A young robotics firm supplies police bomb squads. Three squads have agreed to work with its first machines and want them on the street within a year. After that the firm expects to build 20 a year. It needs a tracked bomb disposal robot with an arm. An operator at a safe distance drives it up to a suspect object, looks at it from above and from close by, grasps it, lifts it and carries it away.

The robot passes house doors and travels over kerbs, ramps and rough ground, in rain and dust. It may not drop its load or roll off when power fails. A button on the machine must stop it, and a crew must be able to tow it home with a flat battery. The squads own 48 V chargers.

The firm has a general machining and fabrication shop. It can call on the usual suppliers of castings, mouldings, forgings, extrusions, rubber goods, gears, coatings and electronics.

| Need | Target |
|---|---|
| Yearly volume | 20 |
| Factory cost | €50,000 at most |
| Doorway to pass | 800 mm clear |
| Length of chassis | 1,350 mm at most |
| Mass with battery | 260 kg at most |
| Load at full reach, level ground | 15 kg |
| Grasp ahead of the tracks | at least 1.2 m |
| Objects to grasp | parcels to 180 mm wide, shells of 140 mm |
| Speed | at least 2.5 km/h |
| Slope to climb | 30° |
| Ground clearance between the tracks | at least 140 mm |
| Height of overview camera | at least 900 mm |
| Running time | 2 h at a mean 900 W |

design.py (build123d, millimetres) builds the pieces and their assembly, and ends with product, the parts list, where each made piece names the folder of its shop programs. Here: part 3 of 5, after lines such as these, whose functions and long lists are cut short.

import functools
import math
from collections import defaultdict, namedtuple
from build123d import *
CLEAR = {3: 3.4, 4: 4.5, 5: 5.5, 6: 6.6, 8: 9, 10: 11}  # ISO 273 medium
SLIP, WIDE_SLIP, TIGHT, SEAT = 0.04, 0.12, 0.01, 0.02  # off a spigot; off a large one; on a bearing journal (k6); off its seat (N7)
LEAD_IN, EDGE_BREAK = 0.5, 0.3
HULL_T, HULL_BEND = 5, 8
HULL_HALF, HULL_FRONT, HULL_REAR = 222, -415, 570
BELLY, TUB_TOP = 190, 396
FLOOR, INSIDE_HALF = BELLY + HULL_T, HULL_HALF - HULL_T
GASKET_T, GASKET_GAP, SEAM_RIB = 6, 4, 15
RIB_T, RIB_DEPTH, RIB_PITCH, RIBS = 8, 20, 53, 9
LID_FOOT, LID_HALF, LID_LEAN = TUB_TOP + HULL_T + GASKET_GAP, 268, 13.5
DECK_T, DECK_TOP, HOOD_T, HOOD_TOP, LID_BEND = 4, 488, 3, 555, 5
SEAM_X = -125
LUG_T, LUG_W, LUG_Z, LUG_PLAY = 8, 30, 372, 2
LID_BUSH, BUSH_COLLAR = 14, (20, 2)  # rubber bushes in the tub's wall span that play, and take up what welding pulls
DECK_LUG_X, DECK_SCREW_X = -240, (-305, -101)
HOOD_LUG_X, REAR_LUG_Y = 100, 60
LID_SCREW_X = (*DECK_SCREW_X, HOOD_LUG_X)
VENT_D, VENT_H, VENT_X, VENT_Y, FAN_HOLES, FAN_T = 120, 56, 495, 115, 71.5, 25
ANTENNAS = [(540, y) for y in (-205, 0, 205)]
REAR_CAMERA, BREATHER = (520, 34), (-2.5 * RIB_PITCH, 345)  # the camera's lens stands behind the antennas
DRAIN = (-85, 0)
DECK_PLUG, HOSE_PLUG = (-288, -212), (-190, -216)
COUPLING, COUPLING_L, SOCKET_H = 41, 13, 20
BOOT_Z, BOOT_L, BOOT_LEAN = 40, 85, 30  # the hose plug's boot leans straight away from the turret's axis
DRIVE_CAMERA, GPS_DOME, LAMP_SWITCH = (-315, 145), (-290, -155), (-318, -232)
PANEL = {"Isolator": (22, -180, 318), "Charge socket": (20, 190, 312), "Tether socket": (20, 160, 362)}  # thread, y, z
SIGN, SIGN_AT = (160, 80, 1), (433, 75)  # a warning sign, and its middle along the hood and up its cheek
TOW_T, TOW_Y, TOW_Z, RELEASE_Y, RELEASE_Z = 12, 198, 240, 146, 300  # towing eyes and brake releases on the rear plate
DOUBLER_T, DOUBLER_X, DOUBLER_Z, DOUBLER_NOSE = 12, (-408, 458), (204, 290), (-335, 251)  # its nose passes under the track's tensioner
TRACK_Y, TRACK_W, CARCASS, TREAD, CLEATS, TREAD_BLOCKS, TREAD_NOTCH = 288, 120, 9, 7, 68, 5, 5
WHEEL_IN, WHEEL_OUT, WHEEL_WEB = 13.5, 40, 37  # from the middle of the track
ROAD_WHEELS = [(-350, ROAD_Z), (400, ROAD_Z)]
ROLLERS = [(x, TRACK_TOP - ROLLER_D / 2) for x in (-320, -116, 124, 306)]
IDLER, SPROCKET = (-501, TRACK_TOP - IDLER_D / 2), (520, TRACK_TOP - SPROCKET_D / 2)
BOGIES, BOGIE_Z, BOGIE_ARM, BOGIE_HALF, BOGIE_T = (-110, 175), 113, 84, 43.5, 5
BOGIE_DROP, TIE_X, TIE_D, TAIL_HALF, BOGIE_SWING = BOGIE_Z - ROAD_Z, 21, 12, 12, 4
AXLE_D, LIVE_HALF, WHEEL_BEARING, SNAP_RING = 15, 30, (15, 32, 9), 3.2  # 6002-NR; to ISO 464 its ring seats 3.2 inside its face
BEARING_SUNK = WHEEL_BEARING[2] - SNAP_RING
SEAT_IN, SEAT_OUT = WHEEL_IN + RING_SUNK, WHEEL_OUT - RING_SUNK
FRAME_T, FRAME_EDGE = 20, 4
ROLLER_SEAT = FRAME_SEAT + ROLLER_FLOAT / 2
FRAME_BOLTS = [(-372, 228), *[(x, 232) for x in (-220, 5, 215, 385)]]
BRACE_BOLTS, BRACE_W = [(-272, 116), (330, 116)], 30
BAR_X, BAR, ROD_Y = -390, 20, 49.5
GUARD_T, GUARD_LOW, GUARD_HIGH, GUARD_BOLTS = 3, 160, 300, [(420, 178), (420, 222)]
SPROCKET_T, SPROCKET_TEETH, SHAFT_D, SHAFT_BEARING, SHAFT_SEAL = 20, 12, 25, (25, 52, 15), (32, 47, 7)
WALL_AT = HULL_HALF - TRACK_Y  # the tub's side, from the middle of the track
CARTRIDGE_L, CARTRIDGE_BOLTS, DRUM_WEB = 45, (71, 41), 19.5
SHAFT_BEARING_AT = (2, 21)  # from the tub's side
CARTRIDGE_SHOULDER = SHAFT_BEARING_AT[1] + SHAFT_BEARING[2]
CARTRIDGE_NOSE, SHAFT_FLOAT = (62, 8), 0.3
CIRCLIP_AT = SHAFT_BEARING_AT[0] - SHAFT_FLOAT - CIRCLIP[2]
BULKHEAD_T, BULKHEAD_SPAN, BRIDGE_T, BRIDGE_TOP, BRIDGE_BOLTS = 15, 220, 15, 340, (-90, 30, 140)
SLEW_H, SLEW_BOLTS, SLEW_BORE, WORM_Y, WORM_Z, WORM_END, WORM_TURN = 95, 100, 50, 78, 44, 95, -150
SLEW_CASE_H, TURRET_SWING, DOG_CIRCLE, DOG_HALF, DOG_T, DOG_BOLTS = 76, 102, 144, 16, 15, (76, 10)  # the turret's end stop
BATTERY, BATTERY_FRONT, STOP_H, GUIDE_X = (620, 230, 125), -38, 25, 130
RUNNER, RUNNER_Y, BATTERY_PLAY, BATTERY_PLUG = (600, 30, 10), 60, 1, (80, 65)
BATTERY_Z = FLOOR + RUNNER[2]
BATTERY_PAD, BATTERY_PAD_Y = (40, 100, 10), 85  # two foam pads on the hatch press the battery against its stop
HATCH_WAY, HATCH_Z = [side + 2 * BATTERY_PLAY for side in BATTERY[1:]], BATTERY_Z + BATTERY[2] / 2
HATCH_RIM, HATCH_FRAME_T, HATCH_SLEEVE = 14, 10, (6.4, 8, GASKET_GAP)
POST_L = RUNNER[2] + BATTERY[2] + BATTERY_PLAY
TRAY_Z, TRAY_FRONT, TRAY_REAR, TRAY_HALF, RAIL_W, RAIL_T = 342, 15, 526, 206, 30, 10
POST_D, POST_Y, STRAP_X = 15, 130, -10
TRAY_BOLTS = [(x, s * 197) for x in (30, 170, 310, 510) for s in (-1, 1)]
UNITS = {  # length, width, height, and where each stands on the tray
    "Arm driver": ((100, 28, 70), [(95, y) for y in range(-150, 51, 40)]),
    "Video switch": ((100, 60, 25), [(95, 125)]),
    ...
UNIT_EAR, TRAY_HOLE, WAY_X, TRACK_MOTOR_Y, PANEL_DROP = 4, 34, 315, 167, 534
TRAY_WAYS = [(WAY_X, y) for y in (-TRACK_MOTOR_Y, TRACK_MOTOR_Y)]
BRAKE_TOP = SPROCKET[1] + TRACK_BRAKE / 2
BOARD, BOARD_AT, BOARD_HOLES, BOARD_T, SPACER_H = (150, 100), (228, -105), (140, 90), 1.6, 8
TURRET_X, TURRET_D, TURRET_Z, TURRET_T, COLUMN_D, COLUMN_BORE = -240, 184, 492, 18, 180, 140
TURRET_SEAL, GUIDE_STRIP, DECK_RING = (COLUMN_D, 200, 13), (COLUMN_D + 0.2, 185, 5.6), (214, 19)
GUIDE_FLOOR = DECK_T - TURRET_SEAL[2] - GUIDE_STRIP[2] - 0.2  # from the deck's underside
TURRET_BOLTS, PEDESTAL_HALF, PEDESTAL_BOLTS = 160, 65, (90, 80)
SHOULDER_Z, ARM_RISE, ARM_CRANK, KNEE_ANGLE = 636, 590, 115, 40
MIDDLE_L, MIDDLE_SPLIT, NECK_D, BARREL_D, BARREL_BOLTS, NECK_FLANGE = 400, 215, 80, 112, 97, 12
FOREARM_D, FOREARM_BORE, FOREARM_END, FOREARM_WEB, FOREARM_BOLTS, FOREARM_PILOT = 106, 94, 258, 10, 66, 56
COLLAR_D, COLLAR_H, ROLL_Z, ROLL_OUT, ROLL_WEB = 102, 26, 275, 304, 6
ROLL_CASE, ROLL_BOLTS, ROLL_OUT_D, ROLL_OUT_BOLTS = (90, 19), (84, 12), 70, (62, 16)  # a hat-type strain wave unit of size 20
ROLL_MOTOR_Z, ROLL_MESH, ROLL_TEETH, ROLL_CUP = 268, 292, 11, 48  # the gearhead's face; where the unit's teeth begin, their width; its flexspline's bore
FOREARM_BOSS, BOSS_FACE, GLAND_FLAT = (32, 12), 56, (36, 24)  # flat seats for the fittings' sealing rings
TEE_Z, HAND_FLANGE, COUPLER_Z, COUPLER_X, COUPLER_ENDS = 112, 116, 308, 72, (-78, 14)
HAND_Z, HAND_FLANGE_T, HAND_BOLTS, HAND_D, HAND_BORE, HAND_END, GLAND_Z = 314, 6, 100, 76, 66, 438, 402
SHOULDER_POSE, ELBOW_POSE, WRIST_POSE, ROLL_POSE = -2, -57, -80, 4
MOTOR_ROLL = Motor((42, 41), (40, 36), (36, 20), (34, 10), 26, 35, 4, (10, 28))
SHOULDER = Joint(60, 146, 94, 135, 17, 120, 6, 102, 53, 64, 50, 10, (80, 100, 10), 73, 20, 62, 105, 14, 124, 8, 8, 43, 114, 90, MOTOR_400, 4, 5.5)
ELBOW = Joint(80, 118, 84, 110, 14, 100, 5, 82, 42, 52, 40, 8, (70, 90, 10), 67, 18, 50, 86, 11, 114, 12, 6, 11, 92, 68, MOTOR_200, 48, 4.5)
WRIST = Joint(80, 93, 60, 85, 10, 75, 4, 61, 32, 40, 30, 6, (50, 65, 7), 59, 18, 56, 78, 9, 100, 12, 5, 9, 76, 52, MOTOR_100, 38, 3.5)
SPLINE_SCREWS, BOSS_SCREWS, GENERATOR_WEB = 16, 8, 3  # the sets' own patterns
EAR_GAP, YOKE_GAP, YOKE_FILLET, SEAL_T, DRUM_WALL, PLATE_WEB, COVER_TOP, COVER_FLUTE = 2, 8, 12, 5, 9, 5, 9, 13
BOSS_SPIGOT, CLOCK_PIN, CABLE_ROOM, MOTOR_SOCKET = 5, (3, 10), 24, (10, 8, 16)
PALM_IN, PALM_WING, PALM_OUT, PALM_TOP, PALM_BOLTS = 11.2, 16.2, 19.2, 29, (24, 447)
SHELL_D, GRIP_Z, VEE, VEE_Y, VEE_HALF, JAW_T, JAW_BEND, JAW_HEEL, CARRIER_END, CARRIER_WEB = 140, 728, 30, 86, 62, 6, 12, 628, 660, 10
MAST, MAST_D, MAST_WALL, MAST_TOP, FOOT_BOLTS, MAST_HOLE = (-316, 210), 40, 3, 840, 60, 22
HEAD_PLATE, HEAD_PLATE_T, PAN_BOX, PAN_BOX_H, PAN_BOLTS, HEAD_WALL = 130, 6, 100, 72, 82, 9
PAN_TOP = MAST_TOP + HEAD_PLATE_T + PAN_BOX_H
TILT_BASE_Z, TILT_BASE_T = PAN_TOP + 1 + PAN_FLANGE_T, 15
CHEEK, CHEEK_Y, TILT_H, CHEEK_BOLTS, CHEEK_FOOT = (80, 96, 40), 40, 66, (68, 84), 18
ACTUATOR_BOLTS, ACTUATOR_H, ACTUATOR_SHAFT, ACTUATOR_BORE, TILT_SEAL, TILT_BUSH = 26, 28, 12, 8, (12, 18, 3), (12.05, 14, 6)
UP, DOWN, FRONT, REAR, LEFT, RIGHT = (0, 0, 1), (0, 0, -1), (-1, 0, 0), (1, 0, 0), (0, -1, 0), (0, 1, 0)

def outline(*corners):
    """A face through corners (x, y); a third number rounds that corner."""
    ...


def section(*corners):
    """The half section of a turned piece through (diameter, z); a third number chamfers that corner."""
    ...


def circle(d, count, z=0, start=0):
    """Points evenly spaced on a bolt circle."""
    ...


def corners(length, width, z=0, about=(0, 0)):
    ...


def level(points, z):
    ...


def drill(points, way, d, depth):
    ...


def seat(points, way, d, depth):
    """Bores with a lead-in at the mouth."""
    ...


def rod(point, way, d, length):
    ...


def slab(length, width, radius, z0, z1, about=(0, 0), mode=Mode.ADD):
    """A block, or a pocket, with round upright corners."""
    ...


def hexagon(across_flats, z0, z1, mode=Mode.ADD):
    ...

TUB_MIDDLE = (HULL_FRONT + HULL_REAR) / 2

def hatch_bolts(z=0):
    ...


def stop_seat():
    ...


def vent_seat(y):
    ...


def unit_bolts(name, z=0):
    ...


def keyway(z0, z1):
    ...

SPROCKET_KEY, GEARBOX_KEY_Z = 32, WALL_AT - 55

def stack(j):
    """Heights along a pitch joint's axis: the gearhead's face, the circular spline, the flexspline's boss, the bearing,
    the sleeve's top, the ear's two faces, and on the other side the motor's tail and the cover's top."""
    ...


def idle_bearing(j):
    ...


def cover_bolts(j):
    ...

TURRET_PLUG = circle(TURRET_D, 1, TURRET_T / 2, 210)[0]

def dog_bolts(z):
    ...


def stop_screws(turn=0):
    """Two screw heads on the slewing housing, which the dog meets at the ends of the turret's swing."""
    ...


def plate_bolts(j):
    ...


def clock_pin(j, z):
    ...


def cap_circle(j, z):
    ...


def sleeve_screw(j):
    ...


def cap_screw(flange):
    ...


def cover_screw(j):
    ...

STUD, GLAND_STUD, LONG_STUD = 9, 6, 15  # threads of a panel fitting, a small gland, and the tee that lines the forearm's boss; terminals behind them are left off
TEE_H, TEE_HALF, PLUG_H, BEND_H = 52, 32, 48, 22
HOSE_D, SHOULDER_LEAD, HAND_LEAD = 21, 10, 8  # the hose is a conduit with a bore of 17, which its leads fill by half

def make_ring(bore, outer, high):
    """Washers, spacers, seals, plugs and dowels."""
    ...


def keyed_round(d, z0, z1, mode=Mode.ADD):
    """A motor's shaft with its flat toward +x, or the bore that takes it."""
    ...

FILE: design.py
def make_track_gearbox():
    """Right-angle, with a hollow output along z; it hangs on the wall at z = 0."""
    with BuildPart() as p:
        slab(88, 82, 6, -96, 0)
        slab(34, 80, 4, -90, -10, (-58, 0))
        seat([(0, 0, 0)], DOWN, CARTRIDGE_NOSE[0], CARTRIDGE_NOSE[1] - HULL_T + 1)
        drill([(0, 0, 0)], DOWN, 40.2, 96)
        drill([(0, 0, -29.9)], DOWN, 72, 16.2)
        drill(corners(*CARTRIDGE_BOLTS), DOWN, 8, 18)
    return p.part


def make_track_output():
    with BuildPart() as p:
        add(Pos(0, 0, -95) * make_ring(SHAFT_D, 40, 94))
        add(Pos(0, 0, -46) * make_ring(SHAFT_D, 70, 16))  # its ring gear
        keyway(-95, 0)
    return p.part


def make_track_can(size, start, length):
    """The track motor, its brake or its encoder, ahead of the gearbox."""
    with BuildPart() as p:
        with BuildSketch(Plane((-start, 0, -50), z_dir=FRONT)):
            RectangleRounded(size, size, 12)
        extrude(amount=length)
    return p.part


def make_brake_lever():
    with BuildPart() as p:
        slab(5, 10, 1, 0, RELEASE_Z - BRAKE_TOP + 5)
    return p.part


def make_actuator():
    with BuildPart() as p:
        slab(44, 60, 5, 0, ACTUATOR_H, (0, -11))
        drill([(0, 0, 0)], UP, ACTUATOR_SHAFT + 0.1, ACTUATOR_H)
        drill(corners(ACTUATOR_BOLTS, ACTUATOR_BOLTS), UP, 3, 7)
    return p.part


def make_actuator_shaft(reach):
    with BuildPart() as p:
        rod((0, 0, 8 - reach), UP, ACTUATOR_SHAFT - SLIP / 2, ACTUATOR_H + reach - 8)
        keyed_round(ACTUATOR_SHAFT - SLIP / 2, -reach, 8 - reach)
        drill([(0, 0, ACTUATOR_H)], DOWN, ACTUATOR_BORE, ACTUATOR_H + reach)
    return p.part


def make_zoom_camera():
    with BuildPart() as p:
        slab(44, 46, 9, -30, 38, (0, -1))
        rod((0, 0, -30), DOWN, 36, 14)
        drill([(0, -24, z) for z in (-20, 20)], RIGHT, 3, 7)
    return p.part


def make_camera_window():
    with BuildPart() as p:
        slab(54, 46, 9, 0, 2)
    return p.part


def make_battery():
    """A slide-in pack, its front on x = 0, with a sunk handle at each end; its socket lies off centre, so it goes in one way only."""
    length, _, high = BATTERY
    with BuildPart() as p:
        Box(*BATTERY, align=(Align.MIN, Align.CENTER, Align.MIN))
        chamfer(p.faces().sort_by(Axis.X)[0].edges(), 4)
        for end, grip in ((0, 8), (length, length - 8)):
            slab(90, 110, 5, 25, high - 20, (end, 0), Mode.SUBTRACT)
            rod((grip, -55, high / 2), RIGHT, 14, 110)
        drill([(0, *BATTERY_PLUG)], REAR, 36.5, 21)
    return p.part


def make_lid_bush():
    (collar, high), foot = BUSH_COLLAR, -HULL_T - LUG_PLAY
    with BuildPart() as p:
        revolve(section((CLEAR[6], foot), (LID_BUSH, foot, 1), (LID_BUSH, 0), (collar, 0), (collar, high, 0.5), (CLEAR[6], high)), Axis.Z)
    return p.part


def make_unit(name):
    """A cased unit with two mounting ears and a keyed plug on top."""
    length, width, high = UNITS[name][0]
    with BuildPart() as p:
        slab(length, width, 3, 0, UNIT_EAR)
        slab(length - 22, width, 3, UNIT_EAR, high)
        slab(length - 36, 12, 1, high, high + 8)
        drill(circle(length - 10, 2), UP, CLEAR[4], UNIT_EAR)
    return p.part


def make_warning_sign():
    with BuildPart() as p:
        slab(*SIGN[:2], 5, 0, SIGN[2])
    return p.part


def make_fan():
    with BuildPart() as p:
        slab(80, 80, 4, 0, FAN_T)
        drill([(0, 0, 0)], UP, 76, FAN_T)
        rod((0, 0, 0), UP, 34, 22)
        for y in range(-30, 31, 10):
            slab(78, 2, 0.5, 0, 2, (0, y))
        drill(corners(FAN_HOLES, FAN_HOLES), UP, CLEAR[4], FAN_T)
    return p.part


def make_fitting(thread, *profile, length=STUD):
    """A round panel fitting on its threaded stud."""
    with BuildPart() as p:
        revolve(section((0, -length), (thread, -length), (thread, 0), *profile, (0, profile[-1][1])), Axis.Z)
    return p.part


def make_antenna(length, coil):
    """A whip with its loading coil at that height, and a bead on its tip."""
    return make_fitting(12, (22, 0), (22, 6), (13, 8), (13, 28), (22, 28, 2), (22, 72, 3), (9, 74), (7, 170), (2.5, 176),
                        (2.5, coil - 22), (9, coil - 18), (9, coil + 18), (2.5, coil + 22), (2.5, length - 10), (6, length - 8), (6, length, 1.5))


def make_deck_plug():
    return make_fitting(20, (36, 0), (36, 4), (30, 4), (30, 10), (38, 10, 1), (38, 34, 2), (28, 38), (28, PLUG_H, 2))


def make_hose_socket():
    return make_fitting(44, (55, 0), (55, 3), (COUPLING, 3), (COUPLING, SOCKET_H, LEAD_IN))


def make_hose_plug():
    """Its stiff boot leans toward +x, and holds the hose outside the circle that the shoulder's cover and gland sweep."""
    boot, mouth = Plane(Pos(0, 0, BOOT_Z) * Rot(0, BOOT_LEAN, 0)), SOCKET_H - COUPLING_L
    with BuildPart() as p:
        revolve(section((0, SOCKET_H), (COUPLING, SOCKET_H), (COUPLING, mouth), (48, mouth, 1), (48, 30, 2), (44, 30), (44, BOOT_Z + 10, 4), (0, BOOT_Z + 10)), Axis.Z)
        revolve(boot * section((0, 0), (32, 0), (HOSE_D + 4, BOOT_L, 1), (0, BOOT_L)), Axis(boot.origin, boot.z_dir))
    return p.part


def make_bullet_camera():
    with BuildPart() as p:
        add(make_fitting(12, (26, 0), (26, 4), (16, 4), (16, 12)))
        rod((-36, 0, 28), REAR, 40, 72)
        rod((-40, 0, 28), REAR, 45, 10)
        drill([(-40, 0, 28)], REAR, 32, 5)
    return p.part


def make_hand_unit(wide, high, length, hood):
    """The gripper's camera or lamp; the camera has a guard hoop beside its lens."""
    with BuildPart() as p:
        slab(high, wide, 5, 0, length)
        rod((0, 0, length), UP, high - 8, 4)
        if hood:
            for s in (-1, 1):
                rod((s * (high / 2 - 3), -wide / 2 + 5, length), UP, 5, hood)
            rod((-high / 2, -wide / 2 + 5, length + hood), REAR, 6, high)
        drill(circle(20, 2, start=90), UP, 4, 9)
    return p.part


def make_hose_tee(outlet, length=STUD):
    """The hose comes in at +x; the gland at each end has an insert for what it grips."""
    with BuildPart() as p:
        add(make_fitting(20, (22, 0), (22, 20), (28, 20, 1), (28, 28, 1), (22, 28), (22, TEE_H), length=length))
        hexagon(25, 0, 9)
        rod((-TEE_HALF, 0, TEE_H), REAR, HOSE_D + 8, 2 * TEE_HALF)
        for s in (-1, 1):
            rod((s * TEE_HALF, 0, TEE_H), (-s, 0, 0), HOSE_D + 12, 12)
            rod((s * (TEE_HALF - 8), 0, TEE_H), (-s, 0, 0), HOSE_D + 15, 4)
        drill([(0, 0, -length)], UP, 14, length + TEE_H)
        drill([(-8, 0, TEE_H)], REAR, HOSE_D + 1, 2 * TEE_HALF)
        drill([(0, 0, TEE_H)], FRONT, outlet + 1, TEE_HALF)
    return p.part


def make_hose_bend(thread, size, cable, outlet=0, length=STUD):
    """outlet: the bore of a second gland, opposite the first."""
    with BuildPart() as p:
        add(make_fitting(thread, (thread + 4, 0), (thread + 4, BEND_H + size / 2 + 5, 3), length=length))
        hexagon(thread + 6, 0, 7)
        rod((0, 0, BEND_H), REAR, size + 6, 26)
        if outlet:
            rod((0, 0, BEND_H), FRONT, outlet + 5, 18)
            drill([(0, 0, BEND_H)], FRONT, outlet, 18)
        drill([(0, 0, -length)], UP, size - 1, length + BEND_H)
        drill([(-size / 2, 0, BEND_H)], REAR, cable + 0.5, 40)
    return p.part


def make_camera_gland():
    with BuildPart() as p:
        add(make_fitting(12, (14, 0), (14, 14, 3), length=GLAND_STUD))
        hexagon(15, 0, 8)
        drill([(0, 0, -GLAND_STUD)], UP, 9, GLAND_STUD + 6)
        drill([(0, 0, 0)], UP, 3.2, 14)
    return p.part


def make_coupler():
    """An in-line plug and socket on a stud, which lets the hand come off."""
    high, (tail, nose) = COUPLER_X - HAND_FLANGE / 2, COUPLER_ENDS
    with BuildPart() as p:
        add(make_fitting(6, (10, 0), (10, high)))
        for d, start, length in ((18, tail, nose - tail), (30, tail + 26, 16), (34, tail + 46, 18), (26, tail + 66, 8)):
            rod((start, 0, high), REAR, d, length)
    return p.part


def make_shell_body():
    band = [(SHELL_D - 4 - cut, z + along) for z in (-80, -68) for cut, along in ((0, -2), (4, 0), (0, 2))]  # two grooves
    with BuildPart() as p:
        revolve(section((0, -175), (108, -175, 3), *band, (SHELL_D - 4, -60), (SHELL_D, -60), (SHELL_D, 125), (124, 145), (0, 145)), Axis.Z)
    return p.part


def make_shell_nose():
    with BuildPart() as p:
        revolve(Plane.XZ * outline((0, 145), (62, 145), (8, 305, 9), (0, 305)), Axis.Z)
    return p.part


# ================================================================ Where each copy goes, in the order of assembly
PLACES, BODIES = defaultdict(list), defaultdict(list)
JOINS, JOINTS, COUPLES, DRIVES, STOPS, LOOPS, BENDS, CABLES = [], [], [], [], [], [], [], []
HERE, OVER = Location(), Rot(180, 0, 0)
ACROSS = Plane((0, 0, 0), x_dir=UP, z_dir=RIGHT).location  # from a link (z along it) to its joint (z along the axis)
SIDEWAYS = Plane.XZ.location
CROSSWAYS = Plane.YZ.location
SIDES = {"left": -1, "right": 1}

UPPER_ARM = Pos(TURRET_X, 0, SHOULDER_Z) * Rot(0, SHOULDER_POSE, 0)
KNEE = UPPER_ARM * Pos(-ARM_CRANK, 0, ARM_RISE) * Rot(0, 180 - KNEE_ANGLE, 0)
MIDDLE_LINK = UPPER_ARM * Pos(-ARM_CRANK, 0, ARM_RISE) * Rot(0, ELBOW_POSE, 0)
WRIST_END = MIDDLE_LINK * Pos(0, 0, MIDDLE_L) * Rot(0, 180, 0)
FOREARM = MIDDLE_LINK * Pos(0, 0, MIDDLE_L) * Rot(0, WRIST_POSE, 0)
HAND = FOREARM * Rot(0, 0, ROLL_POSE)
PALM = HAND * Plane((0, 0, 0), x_dir=UP, z_dir=REAR).location
PEDESTAL = Pos(TURRET_X, 0, SHOULDER_Z) * Rot(0, 180, 0) * ACROSS
SLEW = Pos(TURRET_X, 0, BRIDGE_TOP)
HATCH = Pos(HULL_REAR + HULL_T, 0, HATCH_Z) * CROSSWAYS
PLUG_SEAT = Pos(BATTERY_FRONT - LUG_T, BATTERY_PLUG[0], BATTERY_Z + BATTERY_PLUG[1]) * CROSSWAYS
HOSE_SEAT = Pos(*HOSE_PLUG, DECK_TOP) * Rot(0, 0, math.degrees(math.atan2(HOSE_PLUG[1], HOSE_PLUG[0] - TURRET_X)))
BOSS_SEAT = Plane((0, -BOSS_FACE, TEE_Z), DOWN, LEFT).location
PAN_ROOF = Pos(*MAST, PAN_TOP) * OVER
TILT = Pos(*MAST, TILT_BASE_Z + TILT_BASE_T + TILT_H)
PITCH_JOINTS = {  # sizes; where the drum lies and what carries it; the same for the yoke
    "Shoulder": (SHOULDER, PEDESTAL, "turret", UPPER_ARM * ACROSS, "upper arm"),
    "Elbow": (ELBOW, MIDDLE_LINK * ACROSS, "middle link", KNEE * ACROSS, "upper arm"),
    "Wrist": (WRIST, WRIST_END * ACROSS, "middle link", FOREARM * ACROSS, "forearm"),
}
FITTING = {
    "Shoulder": UPPER_ARM * ACROSS * OVER * Pos(0, 0, stack(SHOULDER).cover) * Rot(0, 0, -100),
    "Elbow": KNEE * ACROSS * OVER * Pos(0, 0, stack(ELBOW).cover) * Rot(0, 0, 5),
    "Wrist": FOREARM * ACROSS * OVER * Pos(0, 0, stack(WRIST).cover) * Rot(0, 0, 105),
    "Forearm": FOREARM * BOSS_SEAT * Rot(0, 0, 25),
    "Hand": HAND * Plane((GLAND_FLAT[0], 0, GLAND_Z), DOWN, REAR).location,
}


def point(frame, *at):
    return [round(v, 4) for v in (frame * Pos(*at)).position]


def direction(frame, way):
    return [round(v, 6) for v in (frame * Pos(*way)).position - frame.position]


def facing(at, way):
    return Plane(at, z_dir=way).location


def lift(z):
    return Pos(0, 0, z)


class Bench:
    """Steps of assembly. Places and ways are given in the frame that is set, and copies go to the body that is set."""

    def __init__(self, name, frame=HERE, body="hull", travel=300):
        self.name, self.steps, self.frame, self.body, self.travel = name, [], frame, body, travel

    def set(self, frame, body=None):
        self.frame, self.body = frame, body or self.body

    def step(self, names, way, travel):
        """A list of ways is a path of several moves."""
        if isinstance(way, list):
            self.steps.append({"put": names, "path": [direction(self.frame, move) for move in way]})
        else:
            self.steps.append({"put": names, "from": direction(self.frame, way), "travel": travel})

    def unit(self, parts, way=UP, travel=None, **words):
        """Puts (piece, place) or (piece, place, body) in one step; press=copy, weld=copy and the like join each to that copy."""
        names = []
        for piece, place, *body in parts:
            PLACES[piece].append(self.frame * place)
            names.append(f"{piece}-{len(PLACES[piece])}")
            BODIES[body[0] if body else self.body].append(names[-1])
            JOINS.extend([names[-1], other, how] for how, other in words.items())
        self.step(names, way, travel or self.travel)
        return names

    def put(self, piece, place=HERE, way=UP, body=None, **words):
        return self.unit([(piece, place, body or self.body)], way, **words)[0]

    def several(self, piece, places, way=UP, body=None, **words):
        return self.unit([(piece, place, body or self.body) for place in places], way, **words)

    def screws(self, piece, points, way=UP, body=None):
        return self.several(piece, [facing(p, way) for p in points], way, body, travel=int(piece.rpartition("x")[2]) + 30)

    def screws_under(self, piece, points, way):
        """Screws round a tube, under something wider: each is brought in from the side."""
        for x, y, z in points:
            self.put(piece, facing((x, y, z), way), [tuple(Vector(way) * 70), (6 * x, 6 * y, 0)])

    def fittings(self, parts, m, t, way=UP, nut_path=None):
        """(piece, place) through a panel t thick: each seals by the ring under its flange, and has a lock nut behind."""
        self.unit(parts, way)
        self.several(f"Panel nut M{m}", [place * lift(-t) * OVER for _, place in parts], nut_path or tuple(-Vector(way)), travel=30)

    def bearing(self, name, place, way, inner_body, outer_body):
        return self.unit([(f"{name} inner ring", place, inner_body), (f"{name} outer ring", place, outer_body)], way)

    def take(self, other, way=UP, travel=500):
        self.steps.append({"group": other.name, "steps": other.steps})
        self.step([f"@{other.name}"], way, travel)


def hinge(name, on, moves, frame, **words):
    JOINTS.append({"name": name, "type": "hinge", "on": on, "moves": moves, "at": point(frame, 0, 0, 0), "axis": direction(frame, UP), **words})


def drive(joint, by, rated, peak, speed, brake=True):
    DRIVES.append({"joint": joint, "by": by, "rated": rated, "peak": peak, "speed": speed, "brake": brake})


def gearmotor(bench, name, place, rotor, parts=("gearhead", "motor", "brake", "encoder")):
    return bench.unit([*[(f"{name} {part}", place) for part in parts], (f"{name} motor shaft", place, rotor)], DOWN)

def build_hull(main):
    tub = main.put("Tub", Pos(TUB_MIDDLE, 0) * Rot(0, 0, -90))
    main.several("Post", [Pos(STRAP_X, s * POST_Y, FLOOR) for s in (-1, 1)], weld=tub)
    main.several("Bulkhead", [Pos(TURRET_X + (s * BULKHEAD_SPAN - BULKHEAD_T) / 2, 0, FLOOR) * CROSSWAYS for s in (-1, 1)], weld=tub)
    main.several("Battery runner", [Pos((BATTERY_FRONT + HULL_REAR) / 2, s * RUNNER_Y, FLOOR) for s in (-1, 1)], weld=tub)
    guides = [Pos(GUIDE_X, s * HATCH_WAY[0] / 2) * Rot(0, 0, 90 * s) for s in (-1, 1)]
    main.several("Battery stop", [lift(FLOOR) * place * CROSSWAYS for place in (Pos(BATTERY_FRONT - LUG_T, 0), *guides)], weld=tub)
    main.put("Plug bracket", PLUG_SEAT * lift(-HULL_T), weld=tub)
    main.several("Tray rail", [lift(TRAY_Z - RAIL_T / 2) * turn for turn in (HERE, OVER)], weld=tub)
    nose = main.put("Nose plate", Pos(HULL_FRONT - HULL_T, 0) * CROSSWAYS, FRONT, weld=tub)
    rear = main.put("Rear plate", Pos(HULL_REAR, 0) * CROSSWAYS, REAR, weld=tub)
    main.put("Hatch frame", HATCH, REAR, weld=rear)
    main.several("Towing eye", [Pos(HULL_REAR + HULL_T, s * TOW_Y, TOW_Z) * SIDEWAYS for s in (-1, 1)], REAR, weld=rear)
    main.several("Nose rib", [Pos(HULL_FRONT - HULL_T, (k - RIBS // 2) * RIB_PITCH + RIB_T / 2, BELLY) * SIDEWAYS for k in range(RIBS)], FRONT, weld=nose)
    for s in SIDES.values():
        doubler = main.put("Hull doubler", Pos(0, s * (HULL_HALF + DOUBLER_T / 2) + DOUBLER_T / 2) * SIDEWAYS, (0, s, 0), weld=tub)
        main.several("Frame spacer", [facing((x, s * (HULL_HALF + DOUBLER_T), z), (0, s, 0)) for x, z in FRAME_BOLTS], (0, s, 0), weld=doubler)
        main.several("Frame brace", [Pos(x, 0) * Rot(0, 0, 90 * s) for x, _ in BRACE_BOLTS], DOWN, weld=tub)
    rim = main.put("Rim", lift(TUB_TOP), weld=tub)
    JOINS.extend([rim, wall, "weld"] for wall in (nose, rear))
    main.put("Lid gasket", lift(TUB_TOP + HULL_T), glue=rim)
    main.fittings([("Breather", facing((HULL_FRONT - HULL_T, *BREATHER), FRONT))], 12, HULL_T, FRONT)
    main.fittings([("Drain valve", facing((*DRAIN, BELLY), DOWN))], 12, HULL_T, DOWN)
    main.fittings([("Battery plug", PLUG_SEAT)], 22, HULL_T, REAR)
    for piece, (m, y, z) in PANEL.items():
        main.fittings([(piece, facing((HULL_REAR + HULL_T, y, z), REAR))], m, HULL_T, REAR)
    main.fittings([("Release handle", facing((HULL_REAR + HULL_T, s * RELEASE_Y, RELEASE_Z), REAR)) for s in (-1, 1)], 12, HULL_T, REAR)


def build_track_drive(main, side):
    frame, shaft_body = Pos(SPROCKET[0], SIDES[side] * TRACK_Y, SPROCKET[1]) * Rot(-90 * SIDES[side], 0, 0), f"{side} sprocket"
    spindle = Bench(f"{side} drive shaft", frame, shaft_body)
    shaft = spindle.put("Drive shaft")
    rings = [spindle.bearing("Shaft bearing", lift(WALL_AT + z), way, shaft_body, "hull") for z, way in zip(SHAFT_BEARING_AT, (DOWN, UP))]
    spindle.put("Key", lift(GEARBOX_KEY_Z), REAR, press=shaft)
    bench = Bench(f"{side} cartridge", frame)
    cartridge = bench.put("Shaft cartridge", lift(WALL_AT))
    bench.take(spindle, DOWN)
    bench.put("Circlip", lift(WALL_AT + CIRCLIP_AT), DOWN, snap=cartridge)
    bench.put("Shaft seal", lift(WALL_AT + CARTRIDGE_L - SHAFT_SEAL[2]), press=cartridge)
    for inner, outer in rings:
        JOINS.extend([[inner, shaft, "press"], [outer, cartridge, "press"]])
    main.set(frame, "hull")
    wall = lift(WALL_AT - HULL_T)
    lever = frame.inverse() * Pos(WAY_X, SIDES[side] * RELEASE_Y, BRAKE_TOP)
    gearbox, *_, output = main.unit([*[(f"Track {part}", wall) for part in ("gearbox", "motor", "brake", "encoder")], ("Brake lever", lever),
                                     ("Track output", wall, shaft_body)], [(0, 0, -RAIL_W - 10), (0, -300 * SIDES[side], 0)])
    main.take(bench)
    main.screws("Cap screw M8x30", corners(*CARTRIDGE_BOLTS, WALL_AT + 10))
    main.set(frame, shaft_body)
    main.put("Seal sleeve", lift(WALL_AT + CARTRIDGE_SHOULDER))
    main.put("Key", way=REAR, press=shaft)
    main.put("Sprocket drum", OVER)
    sprocket = main.put("Sprocket")
    build_running_gear(main, side, sprocket)
    main.set(frame, shaft_body)
    main.put("Sprocket drum")
    main.put("End washer", lift(DRUM_WEB))
    main.screws("Cap screw M10x25", [(0, 0, DRUM_WEB + 4)])
    out = -SIDES[side]
    main.set(Pos(0, SIDES[side] * TRACK_Y) * SIDEWAYS, "hull")
    main.put(f"{side.title()} guard", Pos(0, (GUARD_LOW + GUARD_HIGH) / 2) * (HERE if out > 0 else OVER), (0, 0, out))
    main.screws("Button screw M6x20", level(GUARD_BOLTS, out * (FRAME_T / 2 + GUARD_T)), (0, 0, out))
    hinge(f"{side} track", "hull", shaft_body, Pos(SPROCKET[0], SIDES[side] * TRACK_Y, SPROCKET[1]) * SIDEWAYS)
    drive(f"{side} track", [gearbox, output], 61, 150, 600)


def build_bogie(name, frame, wheels):
    """Two wheels and two ties between two plates."""
    bench = Bench(name, frame, name, TRACK_W)
    bench.put("Bogie plate", lift(-BOGIE_HALF - BOGIE_T))
    ties = bench.several("Bogie tie", [Pos(s * TIE_X, -BOGIE_DROP) for s in (-1, 1)])
    for end, s in (("front", -1), ("rear", 1)):
        bench.take(wheel_on_bearings(f"{name} {end} wheel", "Bogie wheel", "Bogie axle", frame * Pos(s * BOGIE_ARM, -BOGIE_DROP), name, (-SEAT_OUT, SEAT_OUT), wheels), UP, TRACK_W)
    for way, face in ((DOWN, -BOGIE_HALF - BOGIE_T), (UP, BOGIE_HALF + BOGIE_T)):
        if way == UP:
            bench.put("Bogie plate", lift(BOGIE_HALF))
        for x, screw in ((BOGIE_ARM, "Button screw M8x20"), (TIE_X, "Button screw M6x20")):
            bench.screws(screw, [(s * x, -BOGIE_DROP, face) for s in (-1, 1)], way)
    return bench, ties


def wheel_on_bearings(name, piece, core, frame, on, seats, wheels):
    """The core lies between the bearings: a shouldered axle that they are pressed on, or a spacer."""
    bench, (low, high) = Bench(name, frame, name, TRACK_W), seats
    wheel = bench.put(piece)
    first = bench.bearing("Wheel bearing", lift(high - BEARING_SUNK), UP, on, name)
    middle = bench.put(core, way=DOWN, body=on)
    for inner, outer in (first, bench.bearing("Wheel bearing", lift(low + BEARING_SUNK) * OVER, DOWN, on, name)):
        JOINS.append([outer, wheel, "press"])
        if core.endswith("axle"):
            JOINS.append([inner, middle, "press"])
    hinge(name, on, name, Pos(point(frame, 0, 0, (low + WHEEL_OUT) / 2)) * SIDEWAYS)
    wheels[name] = wheel
    return bench


def build_running_gear(main, side, sprocket):
    middle, out, wheels = Pos(0, SIDES[side] * TRACK_Y) * SIDEWAYS, -SIDES[side], {}
    faces = ((HERE, UP, 1), (OVER, DOWN, -1))
    bench = Bench(f"{side} side frame", middle, travel=TRACK_W)
    frame = bench.put("Side frame")
    for end, spot in zip(("front", "rear"), ROAD_WHEELS):
        bench.set(middle * Pos(*spot), "hull")
        bench.put("Road axle", press=frame)
        for k, (turn, way, s) in enumerate(faces, 1):
            bench.put("Support ring", turn * lift(FRAME_T / 2), way)
            bench.take(wheel_on_bearings(f"{side} {end} road wheel {k}", "Road wheel", "Road spacer", bench.frame * turn, "hull", (SEAT_IN, WHEEL_WEB), wheels), way, TRACK_W)
            bench.put("Axle washer", turn * lift(WHEEL_WEB + SNAP_RING), way)
            bench.screws("Button screw M8x20", [(0, 0, s * (WHEEL_WEB + SNAP_RING + 4))], way)
    for k, spot in enumerate(ROLLERS, 1):
        name = f"{side} carrier roller {k}"
        bench.set(middle * Pos(*spot), name)
        first = bench.bearing("Wheel bearing", lift(ROLLER_SEAT - BEARING_SUNK), UP, name, "hull")
        live = bench.put("Live axle", way=DOWN)
        second = bench.bearing("Wheel bearing", OVER * lift(ROLLER_SEAT - BEARING_SUNK), DOWN, name, "hull")
        for (turn, way, s), (inner, outer) in zip(faces, (first, second)):
            JOINS.extend([[inner, live, "press"], [outer, frame, "press"]])
            wheels[name] = bench.put("Carrier roller", turn, way, press=live)
            bench.screws("Button screw M8x20", [(0, 0, s * WHEEL_WEB)], way)
        hinge(name, "hull", name, bench.frame)
    for end, x in zip(("front", "rear"), BOGIES):
        name = f"{side} {end} bogie"
        bench.set(middle * Pos(x, BOGIE_Z), name)
        for turn, way, _ in faces:
            bench.put("Bogie bush", turn, way, "hull", press=frame)
        bogie, ties = build_bogie(name, bench.frame, wheels)
        bench.put("Bogie pin")
        bench.take(bogie, LEFT, 150)
        for _, way, s in faces:
            bench.screws("Button screw M8x20", [(0, 0, s * (BOGIE_HALF + BOGIE_T))], way)
        hinge(name, "hull", name, bench.frame, range=[-BOGIE_SWING, BOGIE_SWING], holds_by="load")  # follows the ground
        STOPS.extend({"joint": name, "at": at, "between": [tie, frame]} for tie, at in zip(ties, (BOGIE_SWING, -BOGIE_SWING)))
    bench.set(middle * Pos(*IDLER), "hull")
    bar = BAR_X - IDLER[0]
    bench.put("Tension bar", Pos(bar, 0))
    bench.put("Idler axle")
    for k, (turn, way, s) in enumerate(faces, 1):
        bench.put("Support ring", turn * lift(FRAME_T / 2), way)
        bench.take(wheel_on_bearings(f"{side} idler {k}", "Idler wheel", "Idler spacer", bench.frame * turn, "hull", (SEAT_IN, SEAT_OUT), wheels), way, TRACK_W)
        bench.put("Support ring", turn * lift(SEAT_OUT + SNAP_RING), way)
        tensioner = Bench(f"{side} tension rod {k}", bench.frame)
        tensioner.put("Tension rod", lift(s * ROD_Y))
        tensioner.put("Nut M10", Plane((bar - BAR / 2, 0, s * ROD_Y), RIGHT, FRONT).location, REAR)
        bench.take(tensioner, [(-52, 0, 0), (0, 0, s * 100)])
        bench.put("Nut M10", Plane((bar + BAR / 2, 0, s * ROD_Y), RIGHT, REAR).location, [(32, 0, 0), (0, 0, s * 60)])
        bench.screws("Button screw M10x25", [(0, 0, s * (ROD_Y + 6))], way)
    main.set(middle, "hull")
    main.take(bench, (0, 0, out))
    main.screws("Button screw M10x40", level(FRAME_BOLTS, out * FRAME_T / 2), (0, 0, out))
    main.screws("Button screw M8x20", level(BRACE_BOLTS, -out * (FRAME_T / 2 + HULL_T)), (0, 0, -out))
    track = main.put("Track")
    main.steps[-1] = {"put": [track], "in_place": "wound"}  # laid round the wheels with the idler back, then slid sideways into the bare sprocket
    COUPLES.extend({"follows": name, "drive": f"{side} track", "between": [wheel, sprocket], "belt": track} for name, wheel in wheels.items())
    BENDS.extend([track, wheel] for name, wheel in wheels.items() if "bogie" in name)


def build_turret_drive(main):
    bench = Bench("turret drive", SLEW)
    bench.put("Turret bridge", lift(-BRIDGE_T))
    case = Rot(0, 0, WORM_TURN)
    motor = case * facing((WORM_END, WORM_Y, WORM_Z), FRONT)
    _, ring, worm, gearhead, *_ = bench.unit([("Slewing housing", case), ("Slewing ring", HERE, "turret"), ("Turret worm", motor, "turret rotor"),
                                              *[(f"Turret {part}", motor) for part in ("gearhead", "motor", "brake", "encoder")]])
    bench.screws("Cap screw M10x30", circle(SLEW_BOLTS, 6, -BRIDGE_T, WORM_TURN), DOWN)
    heads = bench.screws("Cap screw M10x20", stop_screws())
    column = Bench("column", SLEW * lift(SLEW_H), "turret")
    column.put("Turret column")
    dog = column.put("Turret dog", OVER, DOWN)
    column.screws("Cap screw M8x20", dog_bolts(8 - DOG_T), DOWN)
    bench.take(column)
    bench.screws("Cap screw M10x30", circle(SLEW_BOLTS, 6, SLEW_H + 14), body="turret")
    main.set(SLEW, "hull")
    main.take(bench)
    main.screws("Cap screw M8x30", [(s * BULKHEAD_SPAN / 2, y, 0) for s in (-1, 1) for y in BRIDGE_BOLTS])
    hinge("turret", "hull", "turret", SLEW * lift(SLEW_H / 2), range=[-TURRET_SWING, TURRET_SWING])
    STOPS.extend({"joint": "turret", "at": s * TURRET_SWING, "between": [dog, head]} for s, head in zip((-1, 1), heads))
    hinge("turret rotor", "hull", "turret rotor", SLEW * motor)
    COUPLES.append({"follows": "turret rotor", "drive": "turret", "ratio": 62, "between": [worm, ring], "unit": True})
    drive("turret", [gearhead, worm], 210, 500, 19)


def build_electrics(main):
    main.set(HERE, "hull")
    main.put("Battery strap", Pos(STRAP_X, 0, FLOOR + POST_L))
    main.screws("Cap screw M6x16", [(STRAP_X, s * POST_Y, FLOOR + POST_L + HULL_T) for s in (-1, 1)])
    bench = Bench("electronics", lift(TRAY_Z + HULL_T))
    bench.several("Tray grommet", [Pos(*spot) for spot in TRAY_WAYS], press=bench.put("Tray", lift(-HULL_T)))
    for name, (_, spots) in UNITS.items():
        bench.several(name, [Pos(*spot) for spot in spots])
        bench.screws("Cap screw M4x8", unit_bolts(name, UNIT_EAR))
    bench.several("Board spacer", [Pos(p) for p in corners(*BOARD_HOLES, about=BOARD_AT)])
    bench.put("Controller board", Pos(*BOARD_AT, SPACER_H))
    bench.screws("Cap screw M3x14", corners(*BOARD_HOLES, SPACER_H + BOARD_T, BOARD_AT))
    main.take(bench)
    main.screws("Cap screw M6x16", level(TRAY_BOLTS, TRAY_Z + HULL_T))
    main.put("Battery", Pos(BATTERY_FRONT, 0, BATTERY_Z), REAR, travel=BATTERY[0] + 30)
    bench = Bench("battery hatch", HATCH * lift(HATCH_FRAME_T + GASKET_GAP))
    hatch = bench.put("Battery hatch")
    bench.several("Hatch sleeve", [Pos(at) for at in hatch_bolts(-GASKET_GAP)], DOWN, glue=hatch)
    bench.put("Hatch gasket", OVER, DOWN, glue=hatch)
    bench.several("Battery pad", [Pos(s * BATTERY_PAD_Y, 0) * OVER for s in (-1, 1)], DOWN, glue=hatch)
    main.set(bench.frame)
    main.take(bench)
    main.screws("Cap screw M6x18", hatch_bolts(HULL_T))


def lid(name, t, lug_x):
    """The deck or the hood, welded to its cheeks and lugs."""
    bench = Bench(name.lower())
    skin = bench.put(name)
    bench.several(f"{name} lug", [Pos(lug_x, s * (INSIDE_HALF - LUG_PLAY - LUG_T / 2) + LUG_T / 2, LUG_Z) * SIDEWAYS for s in (-1, 1)], DOWN, weld=skin)
    for s in SIDES.values():
        bench.put(f"{name} cheek", Pos(0, s * LID_HALF, LID_FOOT) * Rot(90 + s * LID_LEAN, 0, 0) * lift(t * min(s, 0)), DOWN, weld=skin)
    return bench, skin


def build_lids(main):
    bench, deck = lid("Deck", DECK_T, DECK_LUG_X)
    bench.put("Deck ring", Pos(TURRET_X, 0, DECK_TOP - DECK_T), DOWN, weld=deck)
    bench.put("Mast pad", Pos(*MAST, DECK_TOP - DECK_T - LUG_T), [(0, 0, -30), (0, -100, 0), (0, 0, -150)], weld=deck)
    rib = bench.put("Seam rib", Pos(SEAM_X - DECK_T, 0) * CROSSWAYS, REAR, weld=deck)
    bench.put("Seam gasket", Pos(SEAM_X, 0) * CROSSWAYS, REAR, glue=rib)
    bench.set(lift(DECK_TOP))
    for piece, place, m in (("Deck plug", Pos(*DECK_PLUG), 20), ("Hose socket", lift(-DECK_TOP) * HOSE_SEAT, 44)):
        bench.fittings([(piece, place)], m, DECK_T, nut_path=[(0, 0, -20), (0, 60, 0), (0, 0, -150)])
    bench.fittings([("Bullet camera", Pos(*DRIVE_CAMERA)), ("Satellite antenna", Pos(*GPS_DOME)), ("Lamp switch", Pos(*LAMP_SWITCH))], 12, DECK_T)
    bench.put("Mast grommet", Pos(*MAST), press=deck)
    mast = Bench("mast", Pos(*MAST, DECK_TOP))
    tube = mast.put("Mast tube", lift(8), weld=mast.put("Mast foot"))
    plate = mast.put("Head plate", lift(MAST_TOP - DECK_TOP), weld=tube)
    mast.put("Mast grommet", lift(MAST_TOP - DECK_TOP + HEAD_PLATE_T), press=plate)
    bench.set(mast.frame)
    bench.take(mast)
    bench.screws_under("Cap screw M6x20", circle(FOOT_BOLTS, 4, 8, 45), UP)
    main.set(HERE, "hull")
    main.take(bench)
    main.put("Guide strip", Pos(TURRET_X, 0, DECK_TOP - DECK_T + GUIDE_FLOOR), travel=60)
    main.put("Turret seal", Pos(TURRET_X, 0, DECK_TOP - TURRET_SEAL[2]), press="Deck ring-1", travel=60)
    bench, hood = lid("Hood", HOOD_T, HOOD_LUG_X)
    bench.several("Rear lug", [Pos(HULL_REAR - LUG_PLAY - LUG_T, s * REAR_LUG_Y, LUG_Z) * CROSSWAYS for s in (-1, 1)], DOWN, weld=hood)
    for y, fan in ((-VENT_Y, OVER), (VENT_Y, lift(-FAN_T))):  # the left fan blows in and down on the tray, the right one out
        bench.set(vent_seat(y))
        bench.put("Vent filter", press=bench.put("Vent upstand", weld=hood))
        bench.put("Vent cap")
        bench.put("Fan", lift(-HOOD_T) * fan, DOWN)
        bench.screws("Cap screw M4x35", corners(FAN_HOLES, FAN_HOLES, -HOOD_T - FAN_T), DOWN)
    bench.set(stop_seat())
    bench.fittings([("Stop button", HERE)], 22, HOOD_T, nut_path=[(0, 0, -12), (100, 0, 0)])
    bench.set(lift(HOOD_TOP))
    bench.fittings([("Bullet camera", Pos(*REAR_CAMERA) * Rot(0, 0, 180))], 12, HOOD_T)
    bench.fittings([(piece, Pos(*spot)) for piece, spot in zip(("Antenna", "Antenna", "Short antenna"), ANTENNAS)], 12, HOOD_T)
    bench.set(HERE)
    for k, s in enumerate(SIDES.values(), 1):  # each sign faces outward, and reads upright
        leaning = Pos(SIGN_AT[0], s * LID_HALF, LID_FOOT) * Rot(90 + s * LID_LEAN, 0, 0)
        bench.put("Warning sign", leaning * Pos(0, SIGN_AT[1], 0) * Rot(0, 90 + 90 * s, 0), (0, s, 0), glue=f"Hood cheek-{k}")
    main.take(bench)
    walls = [((0, s, 0), [(x, s * HULL_HALF, LUG_Z) for x in LID_SCREW_X]) for s in SIDES.values()]
    for way, spots in (*walls, (REAR, [(HULL_REAR + HULL_T, s * REAR_LUG_Y, LUG_Z) for s in (-1, 1)])):
        main.several("Lid bush", [facing(at, way) for at in spots], way, travel=30)
        main.screws("Cap screw M6x16", [Vector(at) + Vector(way) * BUSH_COLLAR[1] for at in spots], way)


def drum_bearing(bench, name, place, way, bore):
    """A sealed bearing at one end of a drum, pressed in by its outer ring, and the seal over it; gives its inner ring."""
    j, _, drum_body, _, yoke_body = PITCH_JOINTS[name]
    inner, outer = bench.bearing(f"{name} bearing", place, way, yoke_body, drum_body)
    JOINS.append([outer, bore, "press"])
    bench.put(f"{name} seal", place * lift(j.bearing[2] + 1), way, press=bore)
    return inner


def fill_drum(bench, name):
    """The gear goes in from the right, and the sleeve with its bearing clamps it."""
    j, frame, drum_body, yoke_frame, yoke_body = PITCH_JOINTS[name]
    s = stack(j)
    bench.set(frame, drum_body)
    bench.unit([(f"{name} circular spline", lift(s.spline)), (f"{name} flexspline", frame.inverse() * yoke_frame * lift(s.spline), yoke_body),
                (f"{name} wave generator", lift(s.spline), f"{name.lower()} rotor")])
    liner = bench.put(f"{name} sleeve")
    bench.screws(f"Cap screw M{j.m}x{sleeve_screw(j)}", circle(j.bolts, SPLINE_SCREWS, s.top))
    JOINS.append([drum_bearing(bench, name, lift(s.bearing), UP, liner), f"{name} drive cap-1", "glue"])  # anaerobic retaining compound


def pin_yoke(main, name, rated, peak):
    """The drive cap goes through the right ear; the motor, the idle bearing and its cap through the left."""
    j, drum_frame, drum_body, frame, body = PITCH_JOINTS[name]
    s, joint, rotor = stack(j), name.lower(), f"{name.lower()} rotor"
    main.set(frame, body)
    cap = main.put(f"{name} drive cap", way=[(0, 0, 55), (0, 300, 0)])
    main.screws(f"Cap screw M{j.cap_m}x{cap_screw(j.cap_t)}", cap_circle(j, s.cap + j.cap_t - j.cap_m))
    main.several(f"Cap screw M{j.boss_m}x25", [Pos(p) for p in circle(j.boss_bolts, BOSS_SCREWS, s.boss + 14)])
    cartridge = Bench(f"{joint} motor", drum_frame, drum_body)
    plate = cartridge.put(f"{name} motor plate", lift(s.floor))
    cartridge.put("Clocking pin", Pos(*clock_pin(j, s.floor + PLATE_WEB - CLOCK_PIN[1] / 2)), press=plate)
    gearhead, *_, shaft = gearmotor(cartridge, name, lift(s.floor), rotor)
    cartridge.screws(f"Cap screw M{j.motor.m}x12", circle(j.motor.bolts, 4, s.floor + PLATE_WEB, 45))
    main.set(drum_frame, drum_body)
    main.take(cartridge, DOWN)
    main.several(f"Cap screw M{j.motor.m}x{j.carrier + 12}", [facing(p, DOWN) for p in circle(plate_bolts(j), 4, s.floor - j.carrier)], DOWN)
    main.put("Cap screw M4x10", lift(s.spline + j.spline_t + GENERATOR_WEB), body=rotor, travel=130)
    main.put(f"{name} plug", lift(s.cap + j.cap_t - 7), body=body, press=cap, travel=40)
    inner = drum_bearing(main, name, OVER * lift(idle_bearing(j)), DOWN, "Pedestal-1" if j is SHOULDER else f"{name} drum-1")
    hinge(rotor, drum_body, rotor, drum_frame * lift(s.floor))
    COUPLES.append({"follows": rotor, "drive": joint, "ratio": 120 if j is ELBOW else -120,
                    "between": [f"{name} wave generator-1", f"{name} flexspline-1"], "unit": True})
    drive(joint, [gearhead, shaft], rated, peak, 15)
    main.set(frame * OVER, body)
    main.put(f"{name} idle cap", glue=inner)  # anaerobic retaining compound
    main.screws(f"Cap screw M{j.cap_m}x{cap_screw(j.idle_t)}", cap_circle(j, s.cap + j.idle_t - j.cap_m))
    main.put(f"{name} cover")  # the leads come through it, and are plugged into the motor before it is shut
    main.screws(f"Cap screw M4x{cover_screw(j)}", circle(cover_bolts(j), 6, s.cap + j.idle_t + cover_screw(j) - 8))
    main.set(HERE)
    main.put("Hose bend" if j is SHOULDER else "Hose tee", FITTING[name], LEFT)


def build_arm(main):
    bench = Bench("pedestal", PEDESTAL, "turret")
    bench.put("Pedestal")
    fill_drum(bench, "Shoulder")
    bench.set(Pos(TURRET_X, 0, TURRET_Z))
    plate, outward = bench.put("Turret plate", way=DOWN), Vector(*TURRET_PLUG[:2]).normalized()
    bench.put("Turret plug", facing(TURRET_PLUG, -outward), tuple(outward), press=plate)
    bench.screws("Cap screw M10x40", corners(*PEDESTAL_BOLTS, -3), DOWN)
    main.set(bench.frame, "turret")
    main.take(bench)
    main.screws("Cap screw M8x25", circle(TURRET_BOLTS, 6, TURRET_T - 8))
    hinge("shoulder", "turret", "upper arm", PEDESTAL, range=[-95 - SHOULDER_POSE, 95 - SHOULDER_POSE])

    bench = Bench("upper arm", UPPER_ARM, "upper arm")
    tube = bench.put("Arm tube", lift(SHOULDER.back), weld=bench.put("Shoulder yoke", ACROSS))
    bench.set(KNEE)
    knee = bench.put("Knee tube", lift(ELBOW.back) * Rot(0, 0, 180), DOWN, weld=tube)
    bench.put("Elbow yoke", ACROSS, DOWN, weld=knee)
    main.take(bench)
    pin_yoke(main, "Shoulder", 586, 802)

    halves = []
    for name, frame in (("Elbow", MIDDLE_LINK), ("Wrist", WRIST_END)):
        bench = Bench(f"{name.lower()} housing", frame, "middle link")
        housing = bench.put(f"{name} drum", ACROSS)
        bench.put(f"{name} neck", weld=housing)
        fill_drum(bench, name)
        halves.append(bench)
    bench = halves[0]
    bench.set(MIDDLE_LINK)
    bench.take(halves[1])
    bench.screws_under("Cap screw M6x25", circle(BARREL_BOLTS, 8, MIDDLE_SPLIT - NECK_FLANGE, 22.5), DOWN)
    main.set(KNEE)
    main.take(bench, DOWN)
    pin_yoke(main, "Elbow", 281, 459)
    hinge("elbow", "upper arm", "middle link", MIDDLE_LINK * ACROSS, range=[-112 - KNEE_ANGLE - ELBOW_POSE, 112 - KNEE_ANGLE - ELBOW_POSE])

    bench = Bench("forearm", FOREARM, "forearm")
    shell = bench.put("Forearm", weld=bench.put("Wrist yoke", ACROSS))
    bench.put("Forearm boss", BOSS_SEAT, LEFT, weld=shell)
    bench.set(HERE)
    bench.put("Reducing hose tee", FITTING["Forearm"], LEFT)
    main.set(FOREARM)
    main.take(bench)
    pin_yoke(main, "Wrist", 140, 217)
    hinge("wrist", "middle link", "forearm", FOREARM * ACROSS, range=[-95 - WRIST_POSE, 95 - WRIST_POSE])

    bench = Bench("roll cartridge", FOREARM, "forearm")
    bench.put("Roll motor plate", lift(FOREARM_END))
    gearhead, *_, shaft = gearmotor(bench, "Roll", lift(ROLL_MOTOR_Z), "roll rotor")
    bench.screws("Cap screw M4x12", circle(MOTOR_ROLL.bolts, 4, ROLL_MOTOR_Z + PLATE_WEB, 45))
    main.set(FOREARM, "forearm")
    main.take(bench)
    main.screws("Cap screw M5x16", circle(FOREARM_BOLTS, 6, FOREARM_END + ROLL_WEB))
    _, output, generator = main.unit([("Roll reducer", lift(ROLL_Z)), ("Roll output", lift(ROLL_Z) * Rot(0, 0, ROLL_POSE), "hand"),
                                      ("Roll wave generator", lift(ROLL_MESH), "roll rotor")])
    main.screws("Cap screw M4x10", [(0, 0, ROLL_MOTOR_Z + MOTOR_ROLL.shaft[1] + GENERATOR_WEB)], body="roll rotor")
    main.put("Roll collar", lift(ROLL_Z))
    main.screws("Cap screw M3x30", circle(*ROLL_BOLTS, ROLL_Z + COLLAR_H - 3, 15))
    main.set(HAND, "hand")
    main.put("Roll flange")
    main.screws("Cap screw M3x12", circle(*ROLL_OUT_BOLTS, ROLL_OUT + PLATE_WEB))
    main.put("Hand tube")
    main.screws("Cap screw M5x16", circle(HAND_BOLTS, 6, HAND_Z + HAND_FLANGE_T, 30))
    main.put("Cable bend", HAND.inverse() * FITTING["Hand"], REAR)
    main.put("Camera gland", facing((-GLAND_FLAT[0], 0, GLAND_Z), FRONT), FRONT)
    main.put("Coupler", Plane((HAND_FLANGE / 2, 0, COUPLER_Z), UP, REAR).location, REAR)
    hinge("roll", "forearm", "hand", FOREARM * lift(ROLL_Z), range=[-180 - ROLL_POSE, 180 - ROLL_POSE])
    hinge("roll rotor", "forearm", "roll rotor", FOREARM * lift(ROLL_MOTOR_Z))
    COUPLES.append({"follows": "roll rotor", "drive": "roll", "ratio": -100, "between": [generator, output], "unit": True})
    drive("roll", [gearhead, shaft], 48, 107, 45)
    main.set(HOSE_SEAT, "hull")
    main.put("Hose plug", travel=25)


def pin(bench, spot, body):
    bench.put("Finger pin", Pos(*spot), body=body)
    bench.put("E-clip", Pos(*spot, -PALM_OUT - 0.83) * Rot(0, 0, -math.copysign(90, spot[1])), (0, math.copysign(1, spot[1]), 0), body,
              travel=40, snap=f"Finger pin-{len(PLACES['Finger pin'])}")
